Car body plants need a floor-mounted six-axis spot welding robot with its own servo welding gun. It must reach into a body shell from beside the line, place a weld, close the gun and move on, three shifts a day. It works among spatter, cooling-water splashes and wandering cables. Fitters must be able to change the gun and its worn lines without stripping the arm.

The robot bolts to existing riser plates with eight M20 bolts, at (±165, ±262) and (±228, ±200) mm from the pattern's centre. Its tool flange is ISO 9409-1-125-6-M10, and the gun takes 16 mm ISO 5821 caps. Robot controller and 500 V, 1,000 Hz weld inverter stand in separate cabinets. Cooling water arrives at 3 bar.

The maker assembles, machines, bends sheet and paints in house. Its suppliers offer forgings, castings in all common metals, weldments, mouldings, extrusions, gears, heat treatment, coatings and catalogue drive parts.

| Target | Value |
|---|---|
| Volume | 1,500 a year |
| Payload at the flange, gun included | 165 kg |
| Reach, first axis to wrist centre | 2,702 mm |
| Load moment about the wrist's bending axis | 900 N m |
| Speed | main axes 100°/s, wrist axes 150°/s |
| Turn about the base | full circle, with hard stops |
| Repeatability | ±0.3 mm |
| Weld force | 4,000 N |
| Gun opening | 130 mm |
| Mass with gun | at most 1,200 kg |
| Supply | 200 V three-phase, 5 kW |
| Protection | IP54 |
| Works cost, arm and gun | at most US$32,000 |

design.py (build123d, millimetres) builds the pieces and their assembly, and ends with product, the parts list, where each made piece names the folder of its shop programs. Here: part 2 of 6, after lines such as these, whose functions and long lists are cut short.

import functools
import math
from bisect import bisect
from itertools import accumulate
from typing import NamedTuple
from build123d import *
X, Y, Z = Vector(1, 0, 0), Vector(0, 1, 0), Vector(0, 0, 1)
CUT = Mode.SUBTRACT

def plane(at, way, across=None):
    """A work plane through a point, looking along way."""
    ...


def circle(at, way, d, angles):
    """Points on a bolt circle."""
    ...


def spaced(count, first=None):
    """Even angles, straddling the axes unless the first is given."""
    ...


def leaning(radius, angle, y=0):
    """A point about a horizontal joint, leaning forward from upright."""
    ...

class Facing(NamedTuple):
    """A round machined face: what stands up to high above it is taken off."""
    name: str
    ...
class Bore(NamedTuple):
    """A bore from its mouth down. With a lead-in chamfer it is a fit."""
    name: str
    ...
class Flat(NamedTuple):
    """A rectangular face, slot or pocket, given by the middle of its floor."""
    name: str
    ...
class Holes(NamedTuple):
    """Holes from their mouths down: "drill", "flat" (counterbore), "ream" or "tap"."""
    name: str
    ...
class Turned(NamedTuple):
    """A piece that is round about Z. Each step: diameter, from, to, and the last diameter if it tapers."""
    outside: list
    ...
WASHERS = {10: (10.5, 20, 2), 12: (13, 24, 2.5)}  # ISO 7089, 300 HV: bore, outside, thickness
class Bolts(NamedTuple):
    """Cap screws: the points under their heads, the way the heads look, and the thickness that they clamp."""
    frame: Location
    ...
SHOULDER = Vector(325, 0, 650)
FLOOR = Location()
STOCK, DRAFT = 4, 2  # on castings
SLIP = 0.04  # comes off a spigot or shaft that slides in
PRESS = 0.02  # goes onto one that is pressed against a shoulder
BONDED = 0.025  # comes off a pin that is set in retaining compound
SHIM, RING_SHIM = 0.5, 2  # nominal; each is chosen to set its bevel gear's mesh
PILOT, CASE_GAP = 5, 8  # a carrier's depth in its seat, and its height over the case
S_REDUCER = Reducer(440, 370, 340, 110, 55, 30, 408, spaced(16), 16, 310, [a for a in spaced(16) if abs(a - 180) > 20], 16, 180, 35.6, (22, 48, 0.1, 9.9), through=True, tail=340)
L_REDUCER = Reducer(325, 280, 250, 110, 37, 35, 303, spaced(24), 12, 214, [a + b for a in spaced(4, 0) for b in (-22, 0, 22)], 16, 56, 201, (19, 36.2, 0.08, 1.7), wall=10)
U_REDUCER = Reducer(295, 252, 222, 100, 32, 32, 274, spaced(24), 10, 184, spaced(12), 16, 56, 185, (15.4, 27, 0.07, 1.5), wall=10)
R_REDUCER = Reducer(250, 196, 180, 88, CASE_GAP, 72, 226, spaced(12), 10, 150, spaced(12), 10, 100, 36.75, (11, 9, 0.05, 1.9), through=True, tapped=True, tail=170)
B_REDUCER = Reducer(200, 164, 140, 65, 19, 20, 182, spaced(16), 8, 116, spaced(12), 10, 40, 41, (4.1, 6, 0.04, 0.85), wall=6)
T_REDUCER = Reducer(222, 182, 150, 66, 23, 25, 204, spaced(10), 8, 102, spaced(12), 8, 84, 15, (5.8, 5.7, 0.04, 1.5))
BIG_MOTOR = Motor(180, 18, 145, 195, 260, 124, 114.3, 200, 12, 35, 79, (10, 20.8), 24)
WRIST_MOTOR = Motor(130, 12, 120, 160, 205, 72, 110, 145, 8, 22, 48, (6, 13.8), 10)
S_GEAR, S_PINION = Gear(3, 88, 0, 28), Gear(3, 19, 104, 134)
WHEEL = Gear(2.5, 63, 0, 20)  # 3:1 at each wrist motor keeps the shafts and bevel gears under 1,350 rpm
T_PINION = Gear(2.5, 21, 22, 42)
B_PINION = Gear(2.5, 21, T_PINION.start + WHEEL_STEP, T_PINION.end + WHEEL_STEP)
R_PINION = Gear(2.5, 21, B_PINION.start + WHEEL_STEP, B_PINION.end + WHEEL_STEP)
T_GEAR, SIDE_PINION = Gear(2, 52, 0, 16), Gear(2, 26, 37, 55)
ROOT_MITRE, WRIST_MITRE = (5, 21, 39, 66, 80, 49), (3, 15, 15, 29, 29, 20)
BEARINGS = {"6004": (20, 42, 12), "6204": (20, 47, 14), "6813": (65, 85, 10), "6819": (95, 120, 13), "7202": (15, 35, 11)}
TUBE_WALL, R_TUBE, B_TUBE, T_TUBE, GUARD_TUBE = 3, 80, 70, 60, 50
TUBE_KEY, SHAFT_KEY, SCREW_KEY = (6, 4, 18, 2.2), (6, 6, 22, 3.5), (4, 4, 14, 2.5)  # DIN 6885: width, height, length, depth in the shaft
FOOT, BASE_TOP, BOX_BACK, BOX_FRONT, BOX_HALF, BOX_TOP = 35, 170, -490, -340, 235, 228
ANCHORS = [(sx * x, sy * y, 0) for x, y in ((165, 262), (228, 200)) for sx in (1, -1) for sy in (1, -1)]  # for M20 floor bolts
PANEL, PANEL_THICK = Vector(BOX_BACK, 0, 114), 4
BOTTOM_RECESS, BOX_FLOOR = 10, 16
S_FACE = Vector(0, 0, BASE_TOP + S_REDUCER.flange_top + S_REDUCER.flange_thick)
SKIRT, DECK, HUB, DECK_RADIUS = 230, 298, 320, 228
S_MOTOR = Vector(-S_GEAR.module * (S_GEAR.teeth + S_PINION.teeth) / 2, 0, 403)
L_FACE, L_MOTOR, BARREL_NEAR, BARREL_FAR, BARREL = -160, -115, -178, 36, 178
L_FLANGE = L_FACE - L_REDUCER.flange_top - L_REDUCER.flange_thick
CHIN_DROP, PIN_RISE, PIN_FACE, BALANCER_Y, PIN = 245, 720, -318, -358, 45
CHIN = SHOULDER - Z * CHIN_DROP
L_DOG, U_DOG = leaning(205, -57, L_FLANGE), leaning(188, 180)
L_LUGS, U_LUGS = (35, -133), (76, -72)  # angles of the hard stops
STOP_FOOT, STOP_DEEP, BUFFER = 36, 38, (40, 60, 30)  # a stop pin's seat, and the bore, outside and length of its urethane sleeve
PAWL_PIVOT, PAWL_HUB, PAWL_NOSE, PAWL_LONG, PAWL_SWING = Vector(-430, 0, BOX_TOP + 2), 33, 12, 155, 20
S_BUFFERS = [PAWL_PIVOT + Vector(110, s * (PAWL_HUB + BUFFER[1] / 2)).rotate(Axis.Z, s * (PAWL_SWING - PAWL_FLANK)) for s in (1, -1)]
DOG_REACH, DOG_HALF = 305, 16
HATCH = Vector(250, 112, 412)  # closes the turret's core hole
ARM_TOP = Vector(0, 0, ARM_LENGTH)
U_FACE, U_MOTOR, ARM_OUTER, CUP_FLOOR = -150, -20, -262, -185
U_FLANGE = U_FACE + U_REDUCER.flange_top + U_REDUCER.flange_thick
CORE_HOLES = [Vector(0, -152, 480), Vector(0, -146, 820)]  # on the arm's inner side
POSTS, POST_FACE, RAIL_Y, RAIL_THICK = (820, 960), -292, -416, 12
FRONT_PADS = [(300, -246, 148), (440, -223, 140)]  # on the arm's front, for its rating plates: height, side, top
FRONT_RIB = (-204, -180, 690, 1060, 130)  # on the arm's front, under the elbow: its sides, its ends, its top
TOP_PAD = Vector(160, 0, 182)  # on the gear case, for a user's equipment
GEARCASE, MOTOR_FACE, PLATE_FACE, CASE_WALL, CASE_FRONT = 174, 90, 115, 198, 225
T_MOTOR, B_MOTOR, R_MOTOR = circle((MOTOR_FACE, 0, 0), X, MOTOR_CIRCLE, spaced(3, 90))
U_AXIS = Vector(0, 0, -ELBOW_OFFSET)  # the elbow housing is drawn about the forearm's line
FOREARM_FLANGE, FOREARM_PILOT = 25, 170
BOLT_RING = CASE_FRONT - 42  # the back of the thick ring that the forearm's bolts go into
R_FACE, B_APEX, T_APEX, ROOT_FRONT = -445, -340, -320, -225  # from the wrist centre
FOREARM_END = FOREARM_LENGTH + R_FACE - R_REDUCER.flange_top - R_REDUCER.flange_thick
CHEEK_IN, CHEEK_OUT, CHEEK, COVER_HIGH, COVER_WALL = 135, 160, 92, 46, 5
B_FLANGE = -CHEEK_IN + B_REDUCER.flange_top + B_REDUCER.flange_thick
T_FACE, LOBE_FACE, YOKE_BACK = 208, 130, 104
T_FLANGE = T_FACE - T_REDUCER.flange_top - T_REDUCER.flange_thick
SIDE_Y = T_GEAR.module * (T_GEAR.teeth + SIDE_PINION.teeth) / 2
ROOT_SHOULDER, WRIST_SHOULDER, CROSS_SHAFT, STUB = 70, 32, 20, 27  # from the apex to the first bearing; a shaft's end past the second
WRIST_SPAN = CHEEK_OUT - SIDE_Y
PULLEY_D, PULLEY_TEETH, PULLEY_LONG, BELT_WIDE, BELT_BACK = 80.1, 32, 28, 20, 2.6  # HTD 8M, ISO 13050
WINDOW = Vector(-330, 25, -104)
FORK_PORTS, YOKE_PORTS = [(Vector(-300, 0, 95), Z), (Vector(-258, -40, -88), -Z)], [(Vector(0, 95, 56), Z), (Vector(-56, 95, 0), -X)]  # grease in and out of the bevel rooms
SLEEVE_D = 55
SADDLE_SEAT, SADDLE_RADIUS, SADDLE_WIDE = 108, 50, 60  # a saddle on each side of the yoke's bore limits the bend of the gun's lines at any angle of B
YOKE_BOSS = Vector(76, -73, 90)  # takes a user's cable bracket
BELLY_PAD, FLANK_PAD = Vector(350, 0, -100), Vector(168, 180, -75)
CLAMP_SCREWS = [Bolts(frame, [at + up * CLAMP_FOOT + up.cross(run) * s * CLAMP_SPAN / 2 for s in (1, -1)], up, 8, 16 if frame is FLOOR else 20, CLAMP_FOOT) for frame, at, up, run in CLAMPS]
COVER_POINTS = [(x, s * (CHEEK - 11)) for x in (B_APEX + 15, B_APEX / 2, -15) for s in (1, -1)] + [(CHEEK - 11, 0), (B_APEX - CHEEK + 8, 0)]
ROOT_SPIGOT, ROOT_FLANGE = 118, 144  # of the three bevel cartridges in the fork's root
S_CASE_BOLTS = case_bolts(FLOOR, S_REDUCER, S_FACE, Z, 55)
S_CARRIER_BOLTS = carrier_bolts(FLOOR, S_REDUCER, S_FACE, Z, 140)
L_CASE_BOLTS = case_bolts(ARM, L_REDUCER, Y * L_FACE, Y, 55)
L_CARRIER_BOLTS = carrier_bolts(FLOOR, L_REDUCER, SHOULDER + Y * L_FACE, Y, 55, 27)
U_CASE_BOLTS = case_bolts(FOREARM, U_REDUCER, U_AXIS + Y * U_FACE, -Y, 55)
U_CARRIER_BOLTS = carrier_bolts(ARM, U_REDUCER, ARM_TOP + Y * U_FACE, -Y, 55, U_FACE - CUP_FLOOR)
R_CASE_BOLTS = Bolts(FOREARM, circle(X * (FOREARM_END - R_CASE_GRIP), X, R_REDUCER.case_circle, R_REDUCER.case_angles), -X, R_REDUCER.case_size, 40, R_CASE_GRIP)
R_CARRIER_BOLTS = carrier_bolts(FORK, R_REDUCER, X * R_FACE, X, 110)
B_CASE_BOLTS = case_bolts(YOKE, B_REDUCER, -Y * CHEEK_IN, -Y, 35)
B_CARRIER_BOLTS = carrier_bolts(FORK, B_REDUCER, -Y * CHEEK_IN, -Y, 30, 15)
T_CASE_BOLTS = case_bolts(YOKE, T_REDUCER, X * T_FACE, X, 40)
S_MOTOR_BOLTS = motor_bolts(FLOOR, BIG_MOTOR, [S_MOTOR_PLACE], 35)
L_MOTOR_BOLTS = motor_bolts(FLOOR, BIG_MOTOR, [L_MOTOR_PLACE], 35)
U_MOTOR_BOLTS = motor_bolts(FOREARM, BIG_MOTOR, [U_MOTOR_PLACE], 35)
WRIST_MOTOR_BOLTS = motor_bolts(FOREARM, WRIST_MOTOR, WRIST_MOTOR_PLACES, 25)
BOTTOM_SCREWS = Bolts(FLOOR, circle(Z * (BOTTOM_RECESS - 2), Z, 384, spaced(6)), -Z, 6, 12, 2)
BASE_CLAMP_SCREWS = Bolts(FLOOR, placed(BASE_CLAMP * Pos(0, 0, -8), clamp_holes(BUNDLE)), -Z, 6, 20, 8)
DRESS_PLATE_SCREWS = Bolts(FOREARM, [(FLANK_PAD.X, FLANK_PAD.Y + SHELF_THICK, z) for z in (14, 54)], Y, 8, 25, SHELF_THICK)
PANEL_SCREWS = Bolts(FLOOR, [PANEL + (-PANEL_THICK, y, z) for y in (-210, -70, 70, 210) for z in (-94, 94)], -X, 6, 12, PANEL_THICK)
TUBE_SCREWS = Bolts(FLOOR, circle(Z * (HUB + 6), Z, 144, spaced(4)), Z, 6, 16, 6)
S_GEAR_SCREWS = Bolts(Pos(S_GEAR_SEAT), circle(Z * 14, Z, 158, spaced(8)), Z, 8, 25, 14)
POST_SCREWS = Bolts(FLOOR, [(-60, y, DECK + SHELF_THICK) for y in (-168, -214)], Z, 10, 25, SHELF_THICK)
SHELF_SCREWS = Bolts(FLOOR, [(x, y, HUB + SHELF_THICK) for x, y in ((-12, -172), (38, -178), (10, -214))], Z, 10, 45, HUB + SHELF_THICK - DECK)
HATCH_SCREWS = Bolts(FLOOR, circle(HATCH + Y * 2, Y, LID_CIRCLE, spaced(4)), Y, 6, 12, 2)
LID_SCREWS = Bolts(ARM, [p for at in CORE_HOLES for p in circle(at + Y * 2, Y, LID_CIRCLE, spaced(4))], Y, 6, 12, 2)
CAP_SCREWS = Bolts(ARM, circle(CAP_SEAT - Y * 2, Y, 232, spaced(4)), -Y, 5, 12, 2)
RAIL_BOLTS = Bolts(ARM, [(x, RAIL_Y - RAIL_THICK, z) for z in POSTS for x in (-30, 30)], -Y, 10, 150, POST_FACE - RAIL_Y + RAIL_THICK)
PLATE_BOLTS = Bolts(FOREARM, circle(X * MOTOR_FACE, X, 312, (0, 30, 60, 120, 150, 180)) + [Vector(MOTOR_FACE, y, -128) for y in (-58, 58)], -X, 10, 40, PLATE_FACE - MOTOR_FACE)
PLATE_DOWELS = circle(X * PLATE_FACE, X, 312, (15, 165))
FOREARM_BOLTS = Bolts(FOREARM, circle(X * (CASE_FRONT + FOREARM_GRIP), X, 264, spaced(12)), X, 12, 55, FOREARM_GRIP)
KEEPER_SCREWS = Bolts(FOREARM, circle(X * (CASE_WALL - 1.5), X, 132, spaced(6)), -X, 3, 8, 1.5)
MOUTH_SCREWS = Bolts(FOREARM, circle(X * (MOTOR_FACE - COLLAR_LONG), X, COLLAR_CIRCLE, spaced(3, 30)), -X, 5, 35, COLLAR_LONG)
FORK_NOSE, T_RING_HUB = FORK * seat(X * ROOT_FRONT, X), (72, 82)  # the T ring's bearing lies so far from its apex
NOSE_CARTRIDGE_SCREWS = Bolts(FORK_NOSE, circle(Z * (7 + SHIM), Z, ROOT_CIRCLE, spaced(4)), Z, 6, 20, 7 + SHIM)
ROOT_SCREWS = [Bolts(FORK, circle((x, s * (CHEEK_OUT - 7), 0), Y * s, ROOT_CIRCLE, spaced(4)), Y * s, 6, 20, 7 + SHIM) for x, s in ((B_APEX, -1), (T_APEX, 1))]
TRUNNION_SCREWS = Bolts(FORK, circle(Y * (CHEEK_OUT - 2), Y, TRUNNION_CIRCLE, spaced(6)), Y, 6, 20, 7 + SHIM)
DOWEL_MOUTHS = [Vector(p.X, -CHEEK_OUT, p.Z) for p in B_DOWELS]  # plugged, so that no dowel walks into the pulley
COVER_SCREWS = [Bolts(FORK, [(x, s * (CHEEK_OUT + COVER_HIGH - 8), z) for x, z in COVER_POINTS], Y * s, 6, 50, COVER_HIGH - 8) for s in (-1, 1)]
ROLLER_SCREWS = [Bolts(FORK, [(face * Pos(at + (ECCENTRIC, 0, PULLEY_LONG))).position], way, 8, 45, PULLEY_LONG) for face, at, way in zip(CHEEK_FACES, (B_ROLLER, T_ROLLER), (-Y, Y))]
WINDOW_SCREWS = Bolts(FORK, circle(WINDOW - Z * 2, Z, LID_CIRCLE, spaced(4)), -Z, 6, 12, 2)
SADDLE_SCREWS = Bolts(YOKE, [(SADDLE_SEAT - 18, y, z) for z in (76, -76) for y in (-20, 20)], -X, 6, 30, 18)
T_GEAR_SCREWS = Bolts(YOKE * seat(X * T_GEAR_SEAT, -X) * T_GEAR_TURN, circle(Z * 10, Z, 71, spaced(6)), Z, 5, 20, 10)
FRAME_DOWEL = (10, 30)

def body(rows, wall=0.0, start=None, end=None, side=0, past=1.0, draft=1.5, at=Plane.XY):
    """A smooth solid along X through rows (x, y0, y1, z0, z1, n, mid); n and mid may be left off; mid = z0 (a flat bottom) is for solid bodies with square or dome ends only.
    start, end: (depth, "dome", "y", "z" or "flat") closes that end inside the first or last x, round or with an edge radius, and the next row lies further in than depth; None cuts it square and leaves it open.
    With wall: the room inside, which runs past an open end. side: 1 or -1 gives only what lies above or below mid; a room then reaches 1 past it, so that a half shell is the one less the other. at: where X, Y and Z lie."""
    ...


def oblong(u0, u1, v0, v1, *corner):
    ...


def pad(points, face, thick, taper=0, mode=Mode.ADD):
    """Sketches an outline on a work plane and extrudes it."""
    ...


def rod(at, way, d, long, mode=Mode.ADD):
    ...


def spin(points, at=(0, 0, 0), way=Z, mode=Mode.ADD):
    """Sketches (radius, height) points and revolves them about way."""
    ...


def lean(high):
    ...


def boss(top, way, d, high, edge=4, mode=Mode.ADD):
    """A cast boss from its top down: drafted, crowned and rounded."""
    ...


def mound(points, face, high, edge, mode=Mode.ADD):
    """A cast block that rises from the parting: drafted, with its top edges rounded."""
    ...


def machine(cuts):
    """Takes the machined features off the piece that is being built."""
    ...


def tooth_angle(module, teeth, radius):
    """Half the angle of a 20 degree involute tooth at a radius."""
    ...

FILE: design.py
def mitre_gap(mitre):
    """One side of a mitre gear's gap at the heel, on -X with the apex at the origin: over the tip, at the pitch cone, at the root fillet; and the root."""
    module, teeth = mitre[:2]
    virtual = teeth * math.sqrt(2)  # Tredgold's spur gear on the back cone
    pitch, up = module * virtual / 2, Vector(-1, 0, 1).normalized()
    centre = Vector(0, 0, -module * teeth)
    flank = []
    for rise in (1.25, 0, -0.85):
        r = pitch + rise * module
        a = math.pi / virtual - tooth_angle(module, virtual, r) + 0.02 * module / pitch
        flank.append(centre + up * r * math.cos(a) + Y * r * math.sin(a))
    return flank, Vector(flank[2].X, 0, flank[2].Z) - up * flank[2].Y * 0.92


def mitre_head(mitre, hub=0):
    """The turned steps of a mitre gear's blank, from its back to its front."""
    module, teeth, front, back = mitre[:4]
    pitch, rise = module * teeth / 2, module / math.sqrt(2)
    tip, heel, rim = 2 * (pitch + rise), pitch - rise, 2 * (pitch + rise) - 2
    return [(hub or 0.8 * rim, -back, -heel - 1, rim), (rim, -heel - 1, -heel * rim / tip), (rim, -heel * rim / tip, -front, tip * front / heel)]


def toe_recess(mitre):
    return Bore("toe recess", -Z * mitre[2], Z, mitre[4], mitre[5] - mitre[2], 0)


def cut_mitre(mitre):
    """Cuts the straight gaps of a mitre gear, with a tooth on +X."""
    machine([toe_recess(mitre)])
    flank, root = mitre_gap(mitre)
    other = [Vector(p.X, -p.Y, p.Z) for p in flank]
    ends = [Wire([Edge.make_three_point_arc(*(p * f for p in arc)) for arc in (flank, (flank[2], root, other[2]), other[::-1])] + [Edge.make_line(other[0] * f, flank[0] * f)]) for f in (0.55, 1.1)]
    with PolarLocations(0, mitre[1]):
        add(Solid.make_loft(ends, ruled=True), mode=CUT)


def keyway(wide, reach, start, end, mode=CUT):
    pad(oblong(0, reach, -wide / 2, wide / 2), Plane.XY.offset(start), end - start, mode=mode)


def key_seat(d, z, key):
    return Flat("key seat", Vector(d / 2 - key[3], 0, z), X, key[0], key[2], key[1], key[0] / 2)


def reducer_seat(unit, face, way):
    """The face and pilot bore that take a reducer's case."""
    return [Facing("reducer face", face, way, unit.flange + 6), Bore("reducer pilot", face, way, unit.body, unit.length - unit.flange_top - unit.flange_thick + 2)]


def bearing_seat(name, at, way, fit):
    return Bore("bearing seat", at, way, BEARINGS[name][1] + fit, BEARINGS[name][2])


def grease_port(points, way, depth):
    return Holes("grease port", points, way, 10, depth, "tap", 1)


def cast_ports(ports):
    """Grease ports through a cast wall, each on a spot face."""
    return [cut for at, way in ports for cut in (Holes("plug seat", [at + way * 9], way, 16, 9, "flat"), grease_port([at], way, 21))]


def stop_seat(at, way):
    return Bore("stop pin seat", at, way, STOP_FOOT, STOP_DEEP + 1)


def zero_notch(centre, way, out, root):
    """A notch from root outward in a joint's rim. Each joint has one on either side, and with the axis at zero a 6 mm gauge blade enters both"""
    size = (18, 6) if abs(plane(centre, way).x_dir.dot(out)) > 0.9 else (6, 18)
    return Flat("zero notch", centre + out * (root + 9) - way * 3, way, *size, 4, 2.75)


def dowel_holes(dowels, side, through=0):
    """In the inner piece of a joint of the gun's frame, or through the outer one of that thickness."""
    points, face = dowels
    return Holes("dowels", [(x, side * (face + through), z) for x, z in points], Y * side, FRAME_DOWEL[0], (through or FRAME_DOWEL[1] / 2) + 1, "ream")


# ---------------------------------------------------------------- castings
# Each is its skin, less its cores (which run on into their prints), less what is machined.
# Those sand cast in aluminium are heat treated to T6 before they are machined.

FOOT_HALF = [(246, 70, 60), (268, 150, 60), (268, 302, 85), (115, 302, 60), (45, 256, 60), (-45, 256, 60), (-115, 298, 60), (-215, 298, 50), (-300, 232, 40), (BOX_FRONT - 30, 232, 10)]


@functools.cache
def base_skin():
    bottom = Plane.XY.offset(-STOCK)
    with BuildPart() as skin:
        mound(FOOT_HALF + [(x, -y, r) for x, y, r in FOOT_HALF[::-1]], bottom, FOOT + STOCK, 6)
        spin([(0, FOOT - 5), (243, FOOT - 5), (238, FOOT + 10, 20), (232, BASE_TOP + STOCK, 8), (0, BASE_TOP + STOCK)])
        mound(oblong(BOX_BACK - STOCK - 8, BOX_FRONT + 4, -BOX_HALF - 8, BOX_HALF + 8, 22), bottom, BOX_TOP + STOCK, 8)
        mound(oblong(BOX_FRONT - 40, -240, -160, 160, 30), bottom, BOX_TOP - 10, 16)  # cable tunnel
        mound(oblong(-290, -140, -150, 150, 30), bottom, BASE_TOP - 6, 16)
        for angle in spaced(4):  # ribs between the pairs of floor bolts
            mound(oblong(215, 275, -13, 13, 11), bottom.rotated((0, 0, angle)), 120, 5)
        mound(oblong(200, 262, -45, 45, 16), bottom, BASE_TOP - 6, 8)  # front boss
        mound(oblong(PAWL_PIVOT.X - 45, -296, -126, 126, 30), bottom, PAWL_PIVOT.Z + 2 * STOCK, 3)  # pad for the S stop
    return skin.part


@functools.cache
def base_cores():
    with BuildPart() as core:
        spin([(0, -50), (176, -50), (180, -STOCK), (180, 28), (216, 28, 10), (212, BASE_TOP - 42, 10), (181, BASE_TOP - 38), (180, BASE_TOP + STOCK), (176, BASE_TOP + 50), (0, BASE_TOP + 50)])
        mound(oblong(-380, -120, -130, 130, 20), Plane.XY.offset(BOX_FLOOR), 128, 10)
        mound(oblong(-380, -258, -138, 138, 20), Plane.XY.offset(BOX_FLOOR), 182, 10)
        mound(oblong(BOX_BACK + 20, BOX_FRONT - 12, -BOX_HALF + 7, BOX_HALF - 7, 20), Plane.XY.offset(14), BOX_TOP - 28, 8)
        for at in (PAWL_PIVOT, *S_BUFFERS):
            boss(at - Z * (STOP_DEEP + 8), -Z, 62, 40, 8, CUT)
        pad(oblong(-200, 200, -80, 80, 15), plane(PANEL + X * 30, -X), 40)
        pad(oblong(-260, 260, -130, 130), plane(PANEL - X * STOCK, -X), 50)
    return core.part


SOLE = Flat("sole", Vector(-115, 0, 0), -Z, 800, 610)
ANCHOR_CUTS = [Holes("floor bolts", ANCHORS, -Z, 22, FOOT + 1), Holes("washer seats", [Vector(p) + Z * (FOOT + 1) for p in ANCHORS], Z, 42, 3, "flat")]
DRAINS = Holes("drains", [(BOX_BACK, y, BOX_FLOOR) for y in (-140, 0, 140)], -X, 6, 24)
# The bottom cover is the lowest floor. It drains under the base, and out by a groove in the sole
COVER_DRAINS, SOLE_GROOVE = Holes("drains", circle(Z * BOTTOM_RECESS, Z, 340, spaced(4)), Z, 4, 3), Flat("drain groove", Vector(235, 0, 3), -Z, 100, 24, 3)
BASE_CLAMP_CUTS = [BASE_CLAMP_SCREWS.sunk("clamp screw heads", 8), BASE_CLAMP_SCREWS.clear("clamp screws")]
BASE_CUTS = [
    Bore("cover recess", Vector(0, 0, 0), -Z, 404, BOTTOM_RECESS, 0),
    SOLE_GROOVE,
    BOTTOM_SCREWS.tapped("cover screws"),
    *BASE_CLAMP_CUTS,
    Facing("reducer face", Z * BASE_TOP, Z, 470),
    Bore("reducer pilot", Z * BASE_TOP, Z, S_REDUCER.body, 42),
    S_CASE_BOLTS.tapped("reducer bolts", 31),
    zero_notch(Z * BASE_TOP, Z, X, 222),
    Flat("stop pad", PAWL_PIVOT + X * 45, Z, 190, 260),
    *[stop_seat(at, Z) for at in (PAWL_PIVOT, *S_BUFFERS)],
    Flat("connector face", PANEL, -X, 510, 260, 16),
    PANEL_SCREWS.tapped("plate screws"),
    DRAINS,
]


def make_base():
    with BuildPart() as base:
        add(base_skin())
        add(base_cores(), mode=CUT)
        machine([SOLE, *BASE_CUTS, *ANCHOR_CUTS])
    return base.part


UPRIGHT = Plane((0, 0, 0), x_dir=Z, z_dir=Y)
# height, back, front, near side, far side, fullness, parting
TURRET_ROWS = [(290, -20, 205, -128, 128, 3, 0), (322, -4, 330, -148, 124, 3.5, 0), (360, 30, 430, -168, 114, 4, 0), (420, 84, 452, -172, 104, 4, 0), (520, 92, 456, -172, 66, 4, 0), (620, 108, 470, -172, 32, 4, 0), (700, 140, 460, -168, 24, 4, 0), (770, 230, 410, -150, 16, 3, 0)]
TURRET_ROOM = [(305, 140, 205, -80, 70, 3, 0), (330, 108, 312, -134, 90, 3.5, 0), (368, 100, 412, -153, 94, 4, 0), (420, 102, 434, -154, 86, 4, 0), (520, 110, 438, -154, 48, 4, 0), (620, 124, 440, -154, 16, 4, 0)]


def stop_lug(centre, root, radius, angle, near, far):
    """A cast lug that a joint's buffer meets about two degrees past its range."""
    mound(oblong(root, radius + 26, -21 - lean(far - near), 21 + lean(far - near), 14), plane(centre + Y * far, -Y, leaning(1, angle)), far - near, 4)


@functools.cache
def turret_skin():
    with BuildPart() as skin:
        add(body(TURRET_ROWS, at=UPRIGHT, draft=DRAFT))
        spin([(0, BARREL_NEAR - STOCK), (BARREL - 6, BARREL_NEAR - STOCK, 4), (BARREL, 0), (BARREL - 2, BARREL_FAR, 12), (0, BARREL_FAR)], SHOULDER, Y)
        spin([(0, SKIRT - STOCK), (DECK_RADIUS, SKIRT - STOCK), (DECK_RADIUS, DECK - 4, 16), (150, DECK + 3, 30), (110, HUB, 30), (0, HUB + 9)])
        spin([(0, 275), (54, 277), (62, 315, 20), (86, 352, 20), (118, 370, 8), (118, S_MOTOR.Z + STOCK, 3), (0, S_MOTOR.Z + 8)], (S_MOTOR.X, 0, 0))  # motor pedestal
        spin([(0, 0), (70, 0), (62, -PIN_FACE + STOCK, 8), (0, -PIN_FACE + STOCK)], CHIN, -Y)
        for angle in L_LUGS:
            stop_lug(SHOULDER, 146, 210, angle, L_FLANGE + 8, 0)
        mound(oblong(-98, 66, 240, DECK + 9, 14), plane((0, 0, 0), -Y), 236, 4)  # pad for the cable brackets and the lifting bracket
        mound(oblong(-70, 66, 240, DECK + 2, 14), plane((0, 0, 0), Y, -X), 236, 4)
        boss(HATCH + Y * STOCK, Y, 124, 60)
        for way in (Y, -Y):  # the S stop's dog, which also props the column
            mound([(x, -way.Y * z, 6) for x, z in oblong(205, DOG_REACH, PAWL_PIVOT.Z + 6, 326)], plane((0, 0, 0), way), DOG_HALF, 3)
    return skin.part


def lug_core():
    """Lies against the barrel, and slopes the front stop lug down into it."""
    on_barrel = lambda y: (BARREL - 6 * y / (BARREL_NEAR - STOCK), y)
    with BuildPart() as core:
        mound(oblong(160, 290, -60, 60, 10), plane(SHOULDER, -Y, leaning(1, L_LUGS[0])), 200, 2)
        spin([on_barrel(0), (310, 0), (310, -186), (250, -190), on_barrel(-70)], SHOULDER, Y, Mode.INTERSECT)
    return core.part


@functools.cache
def turret_cores():
    with BuildPart() as core:
        add(body(TURRET_ROOM, at=UPRIGHT, draft=DRAFT))
        rod(SHOULDER - Y * 200, Y, 2 * BARREL - 10, 400, CUT)
        rod(HATCH - Y * 70, Y, 84, 140)
        add(lug_core())
        spin([(0, 120), (42, 120), (38, 245, 20), (0, 245)], CHIN, -Y)
        spin([(0, -230), (134, -230), (139, L_FACE - PILOT - 3), (121, L_FACE - PILOT - 3), (120, L_FACE - 3), (50, L_FACE - 3), (52, L_MOTOR + 2), (150, L_MOTOR + 2, 6), (154, 130), (0, 130)], SHOULDER, Y)  # motor recess
        spin([(0, 180), (232, 180), (232, SKIRT - 3), (200, SKIRT - 3), (200, 247), (165, 247), (165, 252), (134, 252), (134, 291, 6), (58, 292), (58, 330), (84, 332, 6), (84, 450), (0, 450)])
        spin([(0, 240), (33, 240), (33, 300), (52, 345, 20), (52, 450), (0, 450)], (S_MOTOR.X, 0, 0))
    return core.part


S_PORT = Vector(-48, 102, HUB - 6)
TURRET_CUTS = [
    Facing("skirt", Z * SKIRT, -Z, 484, 14),
    zero_notch(Z * SKIRT, -Z, X, 216),
    Bore("seal seat", Z * SKIRT, -Z, 410, S_FACE.Z - PILOT - SKIRT),
    Bore("carrier pilot", S_FACE - Z * PILOT, -Z, S_REDUCER.carrier, PILOT),
    Bore("gear room", S_FACE, -Z, S_GEAR.tip + 8, 40, 0),
    Bore("pinion room", Vector(S_MOTOR.X, 0, S_FACE.Z - PILOT), -Z, 74, 45, 0),
    S_CARRIER_BOLTS.tapped("carrier bolts"),
    Facing("S motor face", S_MOTOR, Z, 244),
    Bore("S motor pilot", S_MOTOR, Z, BIG_MOTOR.pilot, 10),
    S_MOTOR_BOLTS.tapped("S motor bolts"),
    Facing("tube seat", Z * HUB, Z, 162, 16),
    Bore("tube bore", Z * HUB, Z, 124, 30),
    TUBE_SCREWS.tapped("tube screws"),
    Flat("bracket pad", Vector(-16, -198, DECK), Z, 172, 108, 14),
    POST_SCREWS.tapped("post screws"),
    SHELF_SCREWS.tapped("shelf screws"),
    Holes("plug seat", [S_PORT + Z * 10], Z, 20, 10, "flat"),
    grease_port([S_PORT], Z, 24),
    Facing("barrel rim", SHOULDER + Y * BARREL_NEAR, -Y, 352, 48),
    zero_notch(SHOULDER + Y * BARREL_NEAR, -Y, X, 162),
    Bore("case room", SHOULDER + Y * BARREL_NEAR, -Y, L_REDUCER.body + 6, L_FACE - PILOT - BARREL_NEAR, 0),
    Bore("carrier pilot", SHOULDER + Y * (L_FACE - PILOT), -Y, L_REDUCER.carrier, PILOT),
    Facing("L motor face", SHOULDER + Y * L_MOTOR, Y, 256, 6),
    Bore("L motor pilot", SHOULDER + Y * L_MOTOR, Y, BIG_MOTOR.pilot, 10),
    L_CARRIER_BOLTS.sunk("carrier bolt heads", 18),
    L_CARRIER_BOLTS.clear("carrier bolts"),
    L_MOTOR_BOLTS.tapped("L motor bolts"),
    Facing("hatch", HATCH, Y, 128),
    HATCH_SCREWS.tapped("hatch screws"),
]
CHIN_CUTS = [Facing("pin face", CHIN + Y * PIN_FACE, -Y, 134), Bore("pin bore", CHIN + Y * PIN_FACE, -Y, PIN, 56)]
LIFTING_CUTS = [cut for s in (1, -1) for cut in (Flat("lifting pad", Vector(-25, s * 233, 272), Y * s, 210, 90, 6), Holes("lifting bracket", [(x, s * 233, 272) for x in (-36, 36)], Y * s, 16, 22, "tap"))]


def make_turret():
    with BuildPart() as turret:
        add(turret_skin())
        add(turret_cores(), mode=CUT)
        machine(TURRET_CUTS + CHIN_CUTS + LIFTING_CUTS)
    return turret.part


ALONG_ARM = Plane((0, 0, 0), x_dir=Z, z_dir=-X)
# height, outer side, inner side, half width
ARM_ROWS = [(z, y0, y1, -half, half, 3.6, 0) for z, y0, y1, half in ((60, -290, -240, 150), (150, -294, -236, 146), (245, -293, -232, 138), (330, -291, -186, 132), (440, -288, -158, 126), (700, -280, -152, 118), (940, -268, -152, 112), (1020, -260, -154, 110), (1110, -250, -158, 108))]
ARM_ROOM = [(z, y0, y1, -half, half, 3.6, 0) for z, y0, y1, half in ((205, -278, -250, 120), (260, -279, -244, 122), (340, -277, -198, 117), (445, -274, -172, 112), (700, -266, -166, 104), (880, -257, -166, 99), (1000, -247, -168, 95))]


@functools.cache
def lower_arm_skin():
    with BuildPart() as skin:
        add(body(ARM_ROWS, at=ALONG_ARM, draft=DRAFT))
        spin([(0, -306), (150, -293, 30), (173, -270, 20), (173, L_FLANGE + STOCK + 1), (0, L_FLANGE + STOCK + 1)], way=Y)
        spin([(0, ARM_OUTER - 20), (131, ARM_OUTER - 3, 6), (136, U_FACE + PILOT + STOCK), (0, U_FACE + PILOT + STOCK)], ARM_TOP, Y)
        spin([(0, 255), (70, 257), (62, 284), (45, 296, 12), (43, -PIN_FACE + 2), (0, -PIN_FACE + 5)], Z * PIN_RISE, -Y)
        for z in POSTS:  # pads for the cable rail
            for way in (X, -X):
                mound(oblong(POST_FACE - STOCK, -258, -18, 18, 6), plane(Z * z, way), 46, 3)
        for z, y, top in FRONT_PADS:
            mound(oblong(y - 24, y + 24, -36, 36, 8), plane(Z * z, X), top, 4)
        mound(oblong(*FRONT_RIB[:4], 10), plane(X * 60, X), FRONT_RIB[4] - 60, 5)
        for p in CORE_HOLES:
            boss(p + Y * 3, Y, 124, 26)
        boss(L_DOG + Y * STOCK, Y, 76, 52)
        mound(oblong(L_FLANGE - 52, L_FLANGE + 9, -L_DOG.Z - 44, 44 - L_DOG.Z, 3), plane(X * (L_DOG.X + 90), -X), 94, 2)
        boss(ARM_TOP + U_DOG + Y * (U_FACE + PILOT + 3), Y, 68, 24)
    return skin.part


@functools.cache
def lower_arm_cores():
    with BuildPart() as core:
        add(body(ARM_ROOM, at=ALONG_ARM, draft=DRAFT))
        boss((0, -250, PIN_RISE), Y, 70, 40, 8, CUT)
        boss(ARM_TOP + U_DOG - Y * 192, -Y, 62, 38, 8, CUT)
        for p in CORE_HOLES:
            rod(p - Y * 45, Y, 84, 110)
        spin([(0, -284), (135, -273, 5), (136, L_FLANGE + STOCK), (170, L_FLANGE + STOCK), (170, -180), (0, -180)], way=Y)
        rod(ARM_TOP + Y * (U_FACE + PILOT + 3), Y, 276, 50)
        spin([(0, -320), (110, -319), (108, CUP_FLOOR - STOCK, 3), (0, CUP_FLOOR - STOCK)], ARM_TOP, Y)
    return core.part


SHOULDER_END_CUTS = [
    Facing("reducer face", Y * L_FLANGE, Y, 352, 12),
    reducer_seat(L_REDUCER, Y * L_FLANGE, Y)[1],
    L_CASE_BOLTS.tapped("reducer bolts"),
    Facing("buffer seat", L_DOG, Y, 210),
    stop_seat(L_DOG, Y),
    zero_notch(Y * L_FLANGE, Y, X, 162),
    *[Facing("lid seat", p, Y, 130) for p in CORE_HOLES],
    LID_SCREWS.tapped("lid screws"),
]
ELBOW_END_CUTS = [
    Facing("carrier rim", ARM_TOP + Y * (U_FACE + PILOT), Y, 280),
    Bore("carrier pilot", ARM_TOP + Y * (U_FACE + PILOT), Y, U_REDUCER.carrier, PILOT),
    U_CARRIER_BOLTS.clear_from_behind("carrier bolts"),
    Facing("buffer seat", ARM_TOP + U_DOG + Y * (U_FACE + PILOT), Y, 76),
    stop_seat(ARM_TOP + U_DOG + Y * (U_FACE + PILOT), Y),
    zero_notch(ARM_TOP + Y * (U_FACE + PILOT), Y, -X, 125),
]
ARM_OUTER_CUTS = [
    Facing("cup rim", ARM_TOP + Y * ARM_OUTER, -Y, 266),
    Bore("cap seat", ARM_TOP + Y * ARM_OUTER, -Y, 246, 8, 0),
    Facing("bolt seats", ARM_TOP + Y * CUP_FLOOR, -Y, 211, 6, 150),
    CAP_SCREWS.tapped("cap screws"),
    Facing("pin face", Vector(0, PIN_FACE, PIN_RISE), -Y, 96),
    Bore("pin bore", Vector(0, PIN_FACE, PIN_RISE), -Y, PIN, 56),
    *[Flat("rail pad", Vector(0, POST_FACE, z), -Y, 104, 40, 6) for z in POSTS],
    RAIL_BOLTS.tapped("rail bolts"),
]


def make_lower_arm():
    with BuildPart() as arm:
        add(lower_arm_skin())
        add(lower_arm_cores(), mode=CUT)
        machine(ARM_OUTER_CUTS + SHOULDER_END_CUTS + ELBOW_END_CUTS)
    return arm.part


# height, back, front, near side, far side, fullness, parting: the neck from the U barrel up to the gear case
NECK_ROWS = [(-410, 20, 95, -70, 8, 3, 0), (-360, 0, 170, -80, 18, 4, 0), (-290, 0, 214, -82, 40, 4, 0), (-210, 30, 222, -86, 72, 4, 0), (-160, 66, 222, -116, 112, (2.5, 3.2), 0), (-90, 96, 210, -147, 145, 3.2, 0)]
# A round throat leads from the U barrel into the back of the gear case. It lies under the plate face, so that the mill leaves no step in it
THROAT, THROAT_RADIUS, GUSSET_RADIUS = PLATE_FACE + 2, 20, 150


@functools.cache
def elbow_housing_skin():
    with BuildPart() as gusset:  # sweeps the U barrel's rim into the neck's far side
        pad([(-90, 6), (-90, 14), (-10, 23, GUSSET_RADIUS), (84, 80, 16), (100, 62), (100, 6)], Plane.XY.offset(-205), 70)
        spin([(0, 4), (155, 4), (152, 80), (0, 80)], U_AXIS, Y, Mode.INTERSECT)
    with BuildPart() as skin:
        add(body(NECK_ROWS, at=UPRIGHT, draft=DRAFT))
        add(gusset.part)
        spin([(0, U_FLANGE - STOCK), (152, U_FLANGE - STOCK), (156, 0), (154, 24, 12), (0, 24)], U_AXIS, Y)
        spin([(0, PLATE_FACE - STOCK), (GEARCASE, PLATE_FACE - STOCK), (GEARCASE, CASE_FRONT - 28, 30), (150, CASE_FRONT + STOCK, 4), (0, CASE_FRONT + 9)], way=X)
        for angle in U_LUGS:
            stop_lug(U_AXIS, 141, 186, angle, U_FACE + 14, 0)
        mound(oblong(-26, 26, -152, 78, 14), plane((FLANK_PAD.X, 0, FLANK_PAD.Z), Y), FLANK_PAD.Y + STOCK, 4)
        for way in (Y, -Y):
            mound(oblong(-34, 34, -16, 16, 6), plane(TOP_PAD - Z * 15, way), 44, 3)
    return skin.part


@functools.cache
def elbow_housing_cores():
    with BuildPart() as core:
        spin([(0, 60), (139, 60), (139, BOLT_RING, 6), (118, BOLT_RING, 4), (117, CASE_WALL + 6, 6), (76, CASE_WALL + 6, 4), (72, CASE_WALL - 3), (52, CASE_WALL - 3), (52, 280), (0, 280)], way=X)
        pad(oblong(-90, 90, -150, -115), plane(X * 60, X), 82, mode=CUT)  # leaves a land under the motor plate
        spin([(0, 150), (32, 150), (32, CASE_WALL + 7, 6), (0, CASE_WALL + 7)], (0, R_MOTOR.Y, R_MOTOR.Z), X)  # room for the R pinion
        spin([(0, -140), (119, -140), (122, -52, 4), (52, -52), (52, U_MOTOR + STOCK), (132, U_MOTOR + STOCK, 4), (135, 120), (0, 120)], U_AXIS, Y)
        rod(X * (CASE_FRONT + 3), X, 304, 52)
        back, reach = PLATE_FACE - 3, GEARCASE + 2
        pad([(back, reach), (back, -134), (THROAT, -141, THROAT_RADIUS), (THROAT, -176, THROAT_RADIUS), (10, -143), (10, -80), (back - 14, -80), (back - 14, reach)], plane(Y * reach, -Y), 2 * reach)
        pad([(110, -180, 16), (194, -172, 22), (184, -300, 12), (156, -300, 12), (148, -240, 60)], plane(Y * 110, -Y), 156)  # lightens the neck below its narrowest place
    return core.part

ELBOW_HOUSING_CUTS = [
    Facing("reducer face", U_AXIS + Y * U_FLANGE, -Y, 312, 52),
    reducer_seat(U_REDUCER, U_AXIS + Y * U_FLANGE, -Y)[1],
    U_CASE_BOLTS.tapped("reducer bolts"),
    zero_notch(U_AXIS + Y * U_FLANGE, -Y, -X, 143),
    Facing("motor face", U_AXIS + Y * U_MOTOR, Y, 252, 6),
    Bore("motor pilot", U_AXIS + Y * U_MOTOR, Y, BIG_MOTOR.pilot, 30),
    U_MOTOR_BOLTS.tapped("motor bolts"),
    Flat("clamp pad", FLANK_PAD + Z * 37, Y, 64, 242),
    DRESS_PLATE_SCREWS.tapped("coupling plate screws"),
    Holes("equipment screws", [TOP_PAD + (x, y, 0.2) for x in (-20, 20) for y in (-28, 28)], Z, 8, 16, "tap"),
    CLAMP_SCREWS[5].tapped("clamp screws"),
    Facing("forearm face", X * CASE_FRONT, X, 320),
    Bore("forearm pilot", X * CASE_FRONT, X, FOREARM_PILOT, 6),
    FOREARM_BOLTS.tapped("forearm bolts"),
    Flat("plate face", Vector(PLATE_FACE, 0, 24), -X, 380, 334, 8, 40),
    Facing("bearing boss", X * CASE_WALL, -X, 156, 5),
    bearing_seat("6819", X * CASE_WALL, -X, 0),
    KEEPER_SCREWS.tapped("keeper screws"),
    Bore("seal seat", X * (CASE_FRONT - 6), X, 110, 10),
    PLATE_BOLTS.tapped("plate bolts"),
    Holes("dowels", PLATE_DOWELS, -X, 8, 10, "ream"),
]


def make_elbow_housing():
    with BuildPart() as housing:
        add(elbow_housing_skin())
        add(elbow_housing_cores(), mode=CUT)
        machine(ELBOW_HOUSING_CUTS)
    return housing.part


@functools.cache
def forearm_skin():
    back, front = CASE_FRONT + FOREARM_FLANGE, FOREARM_END - FOREARM_FLANGE
    with BuildPart() as skin:
        spin([(0, CASE_FRONT - 9), (150, CASE_FRONT - 9), (150, back, 4), (96, back + 8, 16), (86, 320, 100), (82, 560, 60), (98, 610, 40), (98, front - 4, 3), (125, front, 2), (125, FOREARM_END + STOCK), (0, FOREARM_END + STOCK)], way=X)
        for way in (Y, -Y):  # flats by which the wrist end is held
            pad(oblong(front - 5, FOREARM_END + 5, -50, 50), plane(way * 119.5, way), 10, mode=CUT)
        for way in (Y, -Y):  # the two halves of the pad under the tube, for the clamp
            mound(oblong(BELLY_PAD.X - 70, BELLY_PAD.X + 70, 70 * way.Y, (STOCK - BELLY_PAD.Z) * way.Y, 8), plane((0, 0, 0), way), 22, 4)
        spin([(0, 60), (58, 62), (44, 118, 14), (0, 120)], X * 490, -Z)
    return skin.part


@functools.cache
def forearm_cores():
    with BuildPart() as core:
        spin([(0, 170), (155, 170), (155, CASE_FRONT - 3), (90, CASE_FRONT - 3), (88, CASE_FRONT - 8), (74, CASE_FRONT - 8), (74, 320), (71, 562, 60), (87, 614, 30), (87, FOREARM_END + 3), (131, FOREARM_END + 3), (131, 750), (0, 750)], way=X)
        spin([(0, 40), (48, 40), (33, 106, 10), (0, 107)], X * 490, -Z)
    return core.part


FOREARM_CUTS = [
    Facing("spigot end", X * (CASE_FRONT - PILOT), -X, 306),
    Facing("elbow flange", X * CASE_FRONT, -X, 306, PILOT, FOREARM_PILOT - SLIP),
    FOREARM_BOLTS.clear_from_behind("elbow bolts")._replace(depth=FOREARM_FLANGE + 5),
    Facing("reducer face", X * FOREARM_END, X, 258),
    zero_notch(X * FOREARM_END, X, Z, 115),
    reducer_seat(R_REDUCER, X * FOREARM_END, X)[1],
    R_CASE_BOLTS.clear_from_behind("reducer bolts")._replace(depth=FOREARM_FLANGE + 5),
]
FOREARM_BACKS = [Facing("elbow flange back", X * (CASE_FRONT + FOREARM_FLANGE), X, 306, 10, 238), Facing("reducer flange back", X * (FOREARM_END - FOREARM_FLANGE), -X, 258, 10, 202)]


def make_forearm():
    with BuildPart() as forearm:
        add(forearm_skin())
        add(forearm_cores(), mode=CUT)
        machine(FOREARM_CUTS + FOREARM_BACKS + BELLY_CUTS)
    return forearm.part


BELLY_CUTS = [Flat("clamp pad", BELLY_PAD, -Z, 156, 60, 6), CLAMP_SCREWS[4].tapped("clamp screws")]
# along, half width, half height, fullness
FORK_ROWS = [(x, -wide, wide, -high, high, n, 0) for x, wide, high, n in ((R_FACE - PILOT - STOCK, 119, 119, 2), (-425, 124, 116, 2.2), (-385, 142, 106, 2.8), (-330, 150, 100, 3.6), (-270, 150, 95, 4), (ROOT_FRONT - 4, 146, 86, 4))]

FORK_ROOM = [(x, -wide, wide, -high, high, n, 0) for x, wide, high, n in ((-410, 102, 92, 2.5), (-385, 118, 90, 3.2), (-330, 122, 84, 4.5), (-280, 122, 81, 5), (-246, 120, 76, 5))]


@functools.cache
def fork_skin():
    with BuildPart() as cheek:
        for way in (Z, -Z):
            side = [(-440, 100), (-440, CHEEK_OUT + 5.5), (110, CHEEK_OUT + 5.5), (110, CHEEK_IN - 6), (-112, CHEEK_IN - 6), (-250, 120)]
            pad([(x, y * way.Z) for x, y in side], plane((0, 0, 0), way), CHEEK + 5, DRAFT)
        pad(oblong(B_APEX - CHEEK - 3, CHEEK, -CHEEK, CHEEK, CHEEK), plane(Y * 90, Y), 90, mode=Mode.INTERSECT)
    with BuildPart() as skin:
        add(body(FORK_ROWS, draft=DRAFT))
        pad([(ROOT_FRONT - 5 - lean(100), -100), (ROOT_FRONT - 5, 0), (ROOT_FRONT - 5 - lean(100), 100), (ROOT_FRONT, 100), (ROOT_FRONT, -100)], plane(Y * CHEEK_OUT, -Y), 2 * CHEEK_OUT, mode=CUT)
        add([cheek.part, cheek.part.rotate(Axis.X, 180)])
        boss(X * (ROOT_FRONT + 3), X, ROOT_FLANGE + 2, 20)
        boss(WINDOW - Z * 3, -Z, 124, 30)
    return skin.part


@functools.cache
def fork_cores():
    with BuildPart() as core:
        add(body(FORK_ROOM, draft=DRAFT))
        spin([(0, -500), (124, -500), (124, R_FACE - PILOT - 3), (55, R_FACE - PILOT - 3), (55, ROOT_FRONT + 2), (77, ROOT_FRONT + 2), (77, -170), (0, -170)], way=X)
        for x, way in ((B_APEX, -Y), (T_APEX, Y)):
            spin([(0, 0), (68, 0), (68, 124, 6), (55, 126), (55, 220), (0, 220)], X * x, way)
        rod(WINDOW + Z * 60, -Z, 84, 110)
    return core.part


FORK_CUTS = [
    *[cut for s, x, root, cover, roller in zip((-1, 1), (B_APEX, T_APEX), ROOT_SCREWS, COVER_SCREWS, ROLLER_SCREWS) for cut in (
        Flat("cheek face", Vector(B_APEX / 2, s * CHEEK_OUT, 0), Y * s, 550, 200),
        Bore("cartridge recess", Vector(x, s * CHEEK_OUT, 0), Y * s, ROOT_FLANGE + 2, 14 + SHIM, 0),
        Bore("cartridge seat", Vector(x, s * (CHEEK_OUT - 14 - SHIM), 0), Y * s, ROOT_SPIGOT, 30),
        root.tapped("cartridge screws"),
        cover.tapped("cover screws"),
        roller.tapped("roller screw"),
    )],
    Bore("input bearing seat", -Y * CHEEK_OUT, -Y, BEARINGS["6204"][1] + SLIP, BEARINGS["6204"][2]),  # with room for retaining compound
    Bore("input way", -Y * (CHEEK_OUT - BEARINGS["6204"][2]), -Y, 42, 18, 0),
    Holes("carrier bolt heads", [(p.X, -CHEEK_OUT, p.Z) for p in B_CARRIER_BOLTS.points], -Y, WASHERS[10][1] + 1, CHEEK_OUT - CHEEK_IN - B_CARRIER_BOLTS.grip + WASHERS[10][2], "flat"),
    B_CARRIER_BOLTS.clear("carrier bolts"),
    Holes("dowels", DOWEL_MOUTHS, -Y, 8, 26, "ream"),
    Holes("dowel plugs", DOWEL_MOUTHS, -Y, 10, 10, "tap", 1),
    Bore("trunnion recess", Y * CHEEK_OUT, Y, 116, 9 + SHIM, 0),
    Bore("trunnion seat", Y * (CHEEK_OUT - 9 - SHIM), Y, 70, 24),
    TRUNNION_SCREWS.tapped("trunnion screws", 17),
    Facing("carrier rim", X * (R_FACE - PILOT), -X, 250),
    Bore("carrier pilot", X * (R_FACE - PILOT), -X, R_REDUCER.carrier, PILOT),
    Bore("B ring bearings", X * R_FACE, -X, BEARINGS["6819"][1], 2 * BEARINGS["6819"][2] + RING_SHIM),
    Bore("gear way", X * (R_FACE + 26 + RING_SHIM), -X, 113, 12, 0),
    R_CARRIER_BOLTS.tapped("carrier bolts"),
    Facing("nose face", X * ROOT_FRONT, X, ROOT_FLANGE + 6),
    NOSE_CARTRIDGE_SCREWS.tapped("nose screws")._replace(points=[(ROOT_FRONT, p.X, p.Y) for p in NOSE_CARTRIDGE_SCREWS.points], way=X),
    Bore("nose seat", X * ROOT_FRONT, X, ROOT_SPIGOT, 27),
    *[Flat("inner cheek", Vector(0, s * (CHEEK_IN - 11), -way.Z), way, 236, 22, CHEEK + 2) for way in (Z, -Z) for s in (1, -1)],
    Facing("window seat", WINDOW, -Z, 128, 12),
    WINDOW_SCREWS.tapped("window screws"),
    *cast_ports(FORK_PORTS),
    zero_notch(X * (R_FACE - PILOT), -X, Z, 109),
    zero_notch(Vector(0, -CHEEK_IN, CHEEK), Z, Y, -10),
]


def make_fork():
    with BuildPart() as fork:
        add(fork_skin())
        add(fork_cores(), mode=CUT)
        machine(FORK_CUTS)
    return fork.part


@functools.cache
def yoke_skin():
    with BuildPart() as skin:
        spin([(0, YOKE_BACK - 7), (92, YOKE_BACK + 4, 14), (112, 135, 20), (112, T_FLANGE + STOCK), (0, T_FLANGE + STOCK)], way=X)
        spin([(0, 46), (102, 58, 10), (102, -B_FLANGE + STOCK), (0, -B_FLANGE + STOCK)], way=-Y)
        spin([(0, 36), (58, 43, 10), (60, LOBE_FACE + STOCK), (0, LOBE_FACE + STOCK)], way=Y)
        add(body([(0, 44, 124, -54, 54, 3.5, 0), (70, 42, 120, -52, 52, 3.5, 0), (110, 38, 116, -58, 58, 3, 0), (150, 38, 110, -50, 50, 2.5, 0)], draft=DRAFT))
        add(body([(50, -92, -57, -72, 72, 4, 0), (100, -92, -52, -64, 64, 4, 0), (140, -90, -46, -58, 58, 4, 0)], draft=DRAFT))
        boss(YOKE_BOSS + Z * 3, Z, 26, 50)
    return skin.part


@functools.cache
def yoke_cores():
    with BuildPart() as core:
        spin([(0, 60), (21, 60), (21, 120), (58, 121, 4), (58, 144), (86, 145, 4), (87, T_FLANGE + 3), (116, T_FLANGE + 3), (116, 215), (0, 215)], way=X)
        rod(Y * SIDE_Y, X, 43, 200)
        spin([(0, 72), (77, 72, 4), (78, 3 - B_FLANGE), (103, 3 - B_FLANGE), (103, 150), (0, 150)], way=-Y)
        spin([(0, 54), (32, 54, 6), (34, LOBE_FACE + 3), (64, LOBE_FACE + 3), (64, 180), (0, 180)], way=Y)
    return core.part


SIDE_LOCK, SIDE_SEAT = Vector(57, SIDE_Y, 48), 54
YOKE_CUTS = [
    *reducer_seat(T_REDUCER, X * T_FLANGE, X),
    Bore("gear room", X * (T_FLANGE - 20), X, T_GEAR.tip + 6, 24, 0),
    Bore("sleeve seat", X * (T_FLANGE - 44), X, SLEEVE_D, 22),
    Bore("pinion room", Vector(T_FLANGE, SIDE_Y, 0), X, SIDE_PINION.tip + 2, 44, 0),
    Bore("cartridge seat", Vector(T_FLANGE - 44, SIDE_Y, 0), X, SIDE_SEAT, T_FLANGE - 44 - WRIST_SHOULDER),
    Bore("gear way", Vector(WRIST_SHOULDER, SIDE_Y, 0), X, 50, 12, 0),
    T_CASE_BOLTS.tapped("T reducer bolts"),
    Facing("sleeve face", X * YOKE_BACK, -X, SLEEVE_D + 5, 8),
    *[Flat("saddle seat", Vector(SADDLE_SEAT, 0, z), -X, SADDLE_WIDE + 6, 56, 12) for _, _, z in SADDLE_SCREWS.points[::2]],
    SADDLE_SCREWS.tapped("saddle screws"),
    Facing("reducer face", Y * B_FLANGE, -Y, 208),
    reducer_seat(B_REDUCER, Y * B_FLANGE, -Y)[1],
    B_CASE_BOLTS.tapped("B reducer bolts"),
    Facing("lobe face", Y * LOBE_FACE, Y, 126),
    bearing_seat("6813", Y * LOBE_FACE, Y, -PRESS),
    Bore("mitre room", Y * (LOBE_FACE - 10), Y, 76, 69, 0),
    Holes("lock screw seat", [SIDE_LOCK + Z * 10], Z, 16, 10, "flat"),
    Holes("lock screw", [SIDE_LOCK], Z, 8, 25, "tap"),
    *cast_ports(YOKE_PORTS),
    Holes("bracket seat", [YOKE_BOSS + Z * 6], Z, 16, 6, "flat"),
    Holes("bracket screw", [YOKE_BOSS], Z, 8, 16, "tap"),
    zero_notch(Y * B_FLANGE, -Y, Z, 94),
    zero_notch(X * T_FLANGE, X, -Y, 103),
]


def make_yoke():
    with BuildPart() as yoke:
        add(yoke_skin())
        add(yoke_cores(), mode=CUT)
        machine(YOKE_CUTS)
    return yoke.part


COVER_RIM = Plane.XY.offset(-2)


@functools.cache
def cheek_cover_room():
    with BuildPart() as room:
        mound(oblong(B_APEX - CHEEK - 3 + COVER_WALL, CHEEK - COVER_WALL, COVER_WALL - CHEEK, CHEEK - COVER_WALL, CHEEK - COVER_WALL), COVER_RIM, COVER_HIGH + 2 - COVER_WALL, 9)
        for x, y in COVER_POINTS:
            spin([(0, -3), (8, -3), (10, COVER_HIGH), (0, COVER_HIGH)], (x, y, 0), mode=CUT)
    return room.part


def cheek_cover_skin():
    with BuildPart() as skin:
        mound(oblong(B_APEX - CHEEK - 3, CHEEK, -CHEEK, CHEEK, CHEEK), COVER_RIM, COVER_HIGH + 2, 14)
        add(cheek_cover_room(), mode=CUT)
    return skin.part


COVER_HOLES = Bolts(FLOOR, [(x, y, COVER_SCREWS[0].grip) for x, y in COVER_POINTS], Z, *COVER_SCREWS[0][3:])
CHEEK_COVER_CUTS = [Flat("rim", Vector(B_APEX / 2, 0, 0), -Z, 560, 210, 8), COVER_HOLES.sunk("screw heads", 8), COVER_HOLES.clear("screws")]


def make_cheek_cover():
    with BuildPart() as cover:
        add(cheek_cover_skin())
        machine(CHEEK_COVER_CUTS)
    return cover.part


@functools.cache
def motor_plate_skin():
    with BuildPart() as skin:
        spin([(0, MOTOR_FACE - 3), (GEARCASE - 1, MOTOR_FACE - 3, 3), (GEARCASE, PLATE_FACE + 3), (0, PLATE_FACE + 3)], way=X)
        for p in (R_MOTOR, B_MOTOR, T_MOTOR):
            spin([(0, -3), (52, -3), (50, 28), (0, 28)], p, X, CUT)
        pad([(MOTOR_FACE - 3, -141), (PLATE_FACE + 3, -142), (PLATE_FACE + 3, -GEARCASE - 1), (MOTOR_FACE - 3, -GEARCASE - 1)], plane(Y * 120, -Y), 240, mode=CUT)  # clears the U barrel
    return skin.part


CASE_PORTS = circle(X * MOTOR_FACE, X, 200, (150, 270))  # grease in and out, between the motors
MOTOR_PLATE_CUTS = [
    Facing("housing face", X * PLATE_FACE, X, 2 * GEARCASE + 16),
    bearing_seat("6813", X * PLATE_FACE, X, BONDED),
    Bore("seal seat", X * (PLATE_FACE - 10), X, 72, 8),
    Bore("guard way", X * (PLATE_FACE - 18), X, 52, 9, 0),
    PLATE_BOLTS.clear_from_behind("plate bolts")._replace(depth=29),
    Holes("dowels", PLATE_DOWELS, X, 8, 10, "ream"),
    Facing("motor face", X * MOTOR_FACE, -X, 2 * GEARCASE + 16),
    *[Bore("motor pilot", p, -X, WRIST_MOTOR.pilot, 25.5) for p in (R_MOTOR, B_MOTOR, T_MOTOR)],
    WRIST_MOTOR_BOLTS.tapped("motor bolts"),
    MOUTH_SCREWS.tapped("collar screws", 10),
    grease_port(CASE_PORTS, -X, PLATE_FACE - MOTOR_FACE + 3),
]


def make_motor_plate():
    with BuildPart() as plate:
        add(motor_plate_skin())
        machine(MOTOR_PLATE_CUTS)
    return plate.part


# ---------------------------------------------------------------- gears, shafts and their housings

TUBE_KEYWAY = TUBE_KEY[1] - TUBE_KEY[3] + 0.2  # a keyway's depth in a hub
SHAFT_KEYWAY = (SHAFT_KEY[0], 12.8)
S_GEAR_BLANK = Turned([(196, -4, 0), (S_GEAR.tip, 0, S_GEAR.end)], [(S_REDUCER.input, -4, 0), (128, 0, 14), (200, 14, S_GEAR.end)])
S_PINION_BLANK = Turned([(49, 0, S_PINION.start), (S_PINION.tip, S_PINION.start, S_PINION.end)], [(BIG_MOTOR.shaft, 0, 74), (9, 74, 124), (15, 124, S_PINION.end)], 0.2, relief=(43, 56, 62))
R_WHEEL_BLANK = Turned([(WHEEL.tip, 0, 20), (102, 20, 26), (95 + PRESS, 26, 50)], [(120 + BONDED, 0, 13), (112, 13, 15), (74, 15, 18), (R_TUBE, 18, 50)])
B_WHEEL_BLANK = Turned([(WHEEL.tip, 0, 20), (102, 20, 26), (95 + PRESS, 26, 39)], [(64, 0, 3), (B_TUBE, 3, 39)])
T_WHEEL_BLANK = Turned([(65 + PRESS, -15, -5), (71, -5, 0), (WHEEL.tip, 0, 20), (70, 20, 24)], [(56, -15, -2), (T_TUBE, -2, 24)], relief=(65, -2, 1))
T_GEAR_BLANK = Turned([(92, -3, 0), (T_GEAR.tip, 0, T_GEAR.end)], [(T_REDUCER.input, -3, 0), (58, 0, 10), (84, 10, T_GEAR.end)])
SIDE_PINION_BLANK = Turned([(26, 0, 2), (34, 2, SIDE_PINION.start), (SIDE_PINION.tip, SIDE_PINION.start, SIDE_PINION.end)], [(CROSS_SHAFT, 0, PULLEY_LONG), (27, PULLEY_LONG, SIDE_PINION.end)])
R_PINION_BLANK, B_PINION_BLANK, T_PINION_BLANK = (Turned([(38, 0, gear.start), (gear.tip, gear.start, gear.end)], [(WRIST_MOTOR.shaft, 0, gear.end)]) for gear in (R_PINION, B_PINION, T_PINION))
B_RING_BACK, FUNNEL = R_FACE + RING_SHIM - B_APEX, 2.5  # a funnel in each hub of the wrist leads its shaft in
B_RING_BLANK = Turned([(95 + PRESS, B_RING_BACK, B_RING_BACK + 26), (100, B_RING_BACK + 26, -ROOT_MITRE[3]), *mitre_head(ROOT_MITRE, 100)],
                      [(B_TUBE + 2 * FUNNEL, B_RING_BACK, B_RING_BACK + FUNNEL, B_TUBE), (B_TUBE, B_RING_BACK + FUNNEL, -70), (64, -70, -ROOT_MITRE[2])])
T_RING_BLANK = Turned([(65 + PRESS, -T_RING_HUB[1], -T_RING_HUB[0]), (71, -T_RING_HUB[0], -ROOT_MITRE[3]), *mitre_head(ROOT_MITRE)],
                      [(56, -T_RING_HUB[1], -69), (T_TUBE, -69, -ROOT_MITRE[5] - FUNNEL), (T_TUBE, -ROOT_MITRE[5] - FUNNEL, -ROOT_MITRE[5], T_TUBE + 2 * FUNNEL), (T_TUBE + 2 * FUNNEL, -ROOT_MITRE[5], -ROOT_MITRE[2])], relief=(65, -69, -66))
CROSS_BEVEL_BLANK = Turned([(CROSS_SHAFT - PRESS, -CHEEK_OUT - STUB, -CHEEK_OUT), (CROSS_SHAFT, -CHEEK_OUT, -ROOT_SHOULDER), (26, -ROOT_SHOULDER, 1 - ROOT_SHOULDER), (40, 1 - ROOT_SHOULDER, -ROOT_MITRE[3]), *mitre_head(ROOT_MITRE)])
WRIST_BEVEL_BLANK = Turned([(CROSS_SHAFT - PRESS, -WRIST_SPAN - STUB, -WRIST_SPAN), (CROSS_SHAFT, -WRIST_SPAN, -WRIST_SHOULDER), (26, -WRIST_SHOULDER, -WRIST_MITRE[3]), *mitre_head(WRIST_MITRE)])
# Keyways: width, reach from the axis, from, to
S_PINION_KEYWAY = (*BIG_MOTOR.key, 0, 60)
R_PINION_KEYWAY, B_PINION_KEYWAY, T_PINION_KEYWAY = ((*WRIST_MOTOR.key, 0, gear.end) for gear in (R_PINION, B_PINION, T_PINION))
R_WHEEL_KEYWAY, B_WHEEL_KEYWAY, T_WHEEL_KEYWAY, B_RING_KEYWAY, T_RING_KEYWAY = ((TUBE_KEY[0], d / 2 + TUBE_KEYWAY, *span) for d, span in ((R_TUBE, (15, 50)), (B_TUBE, (0, 39)), (T_TUBE, (-1, 24)), (B_TUBE, (B_RING_BACK, -ROOT_MITRE[5])), (T_TUBE, (-68, -ROOT_MITRE[5]))))
PULLEY_KEYWAY = (*SHAFT_KEYWAY, -1, PULLEY_LONG + 1)
S_GEAR_CUTS, T_GEAR_CUTS = [S_GEAR_SCREWS.clear("screws")], [T_GEAR_SCREWS.clear("screws")]
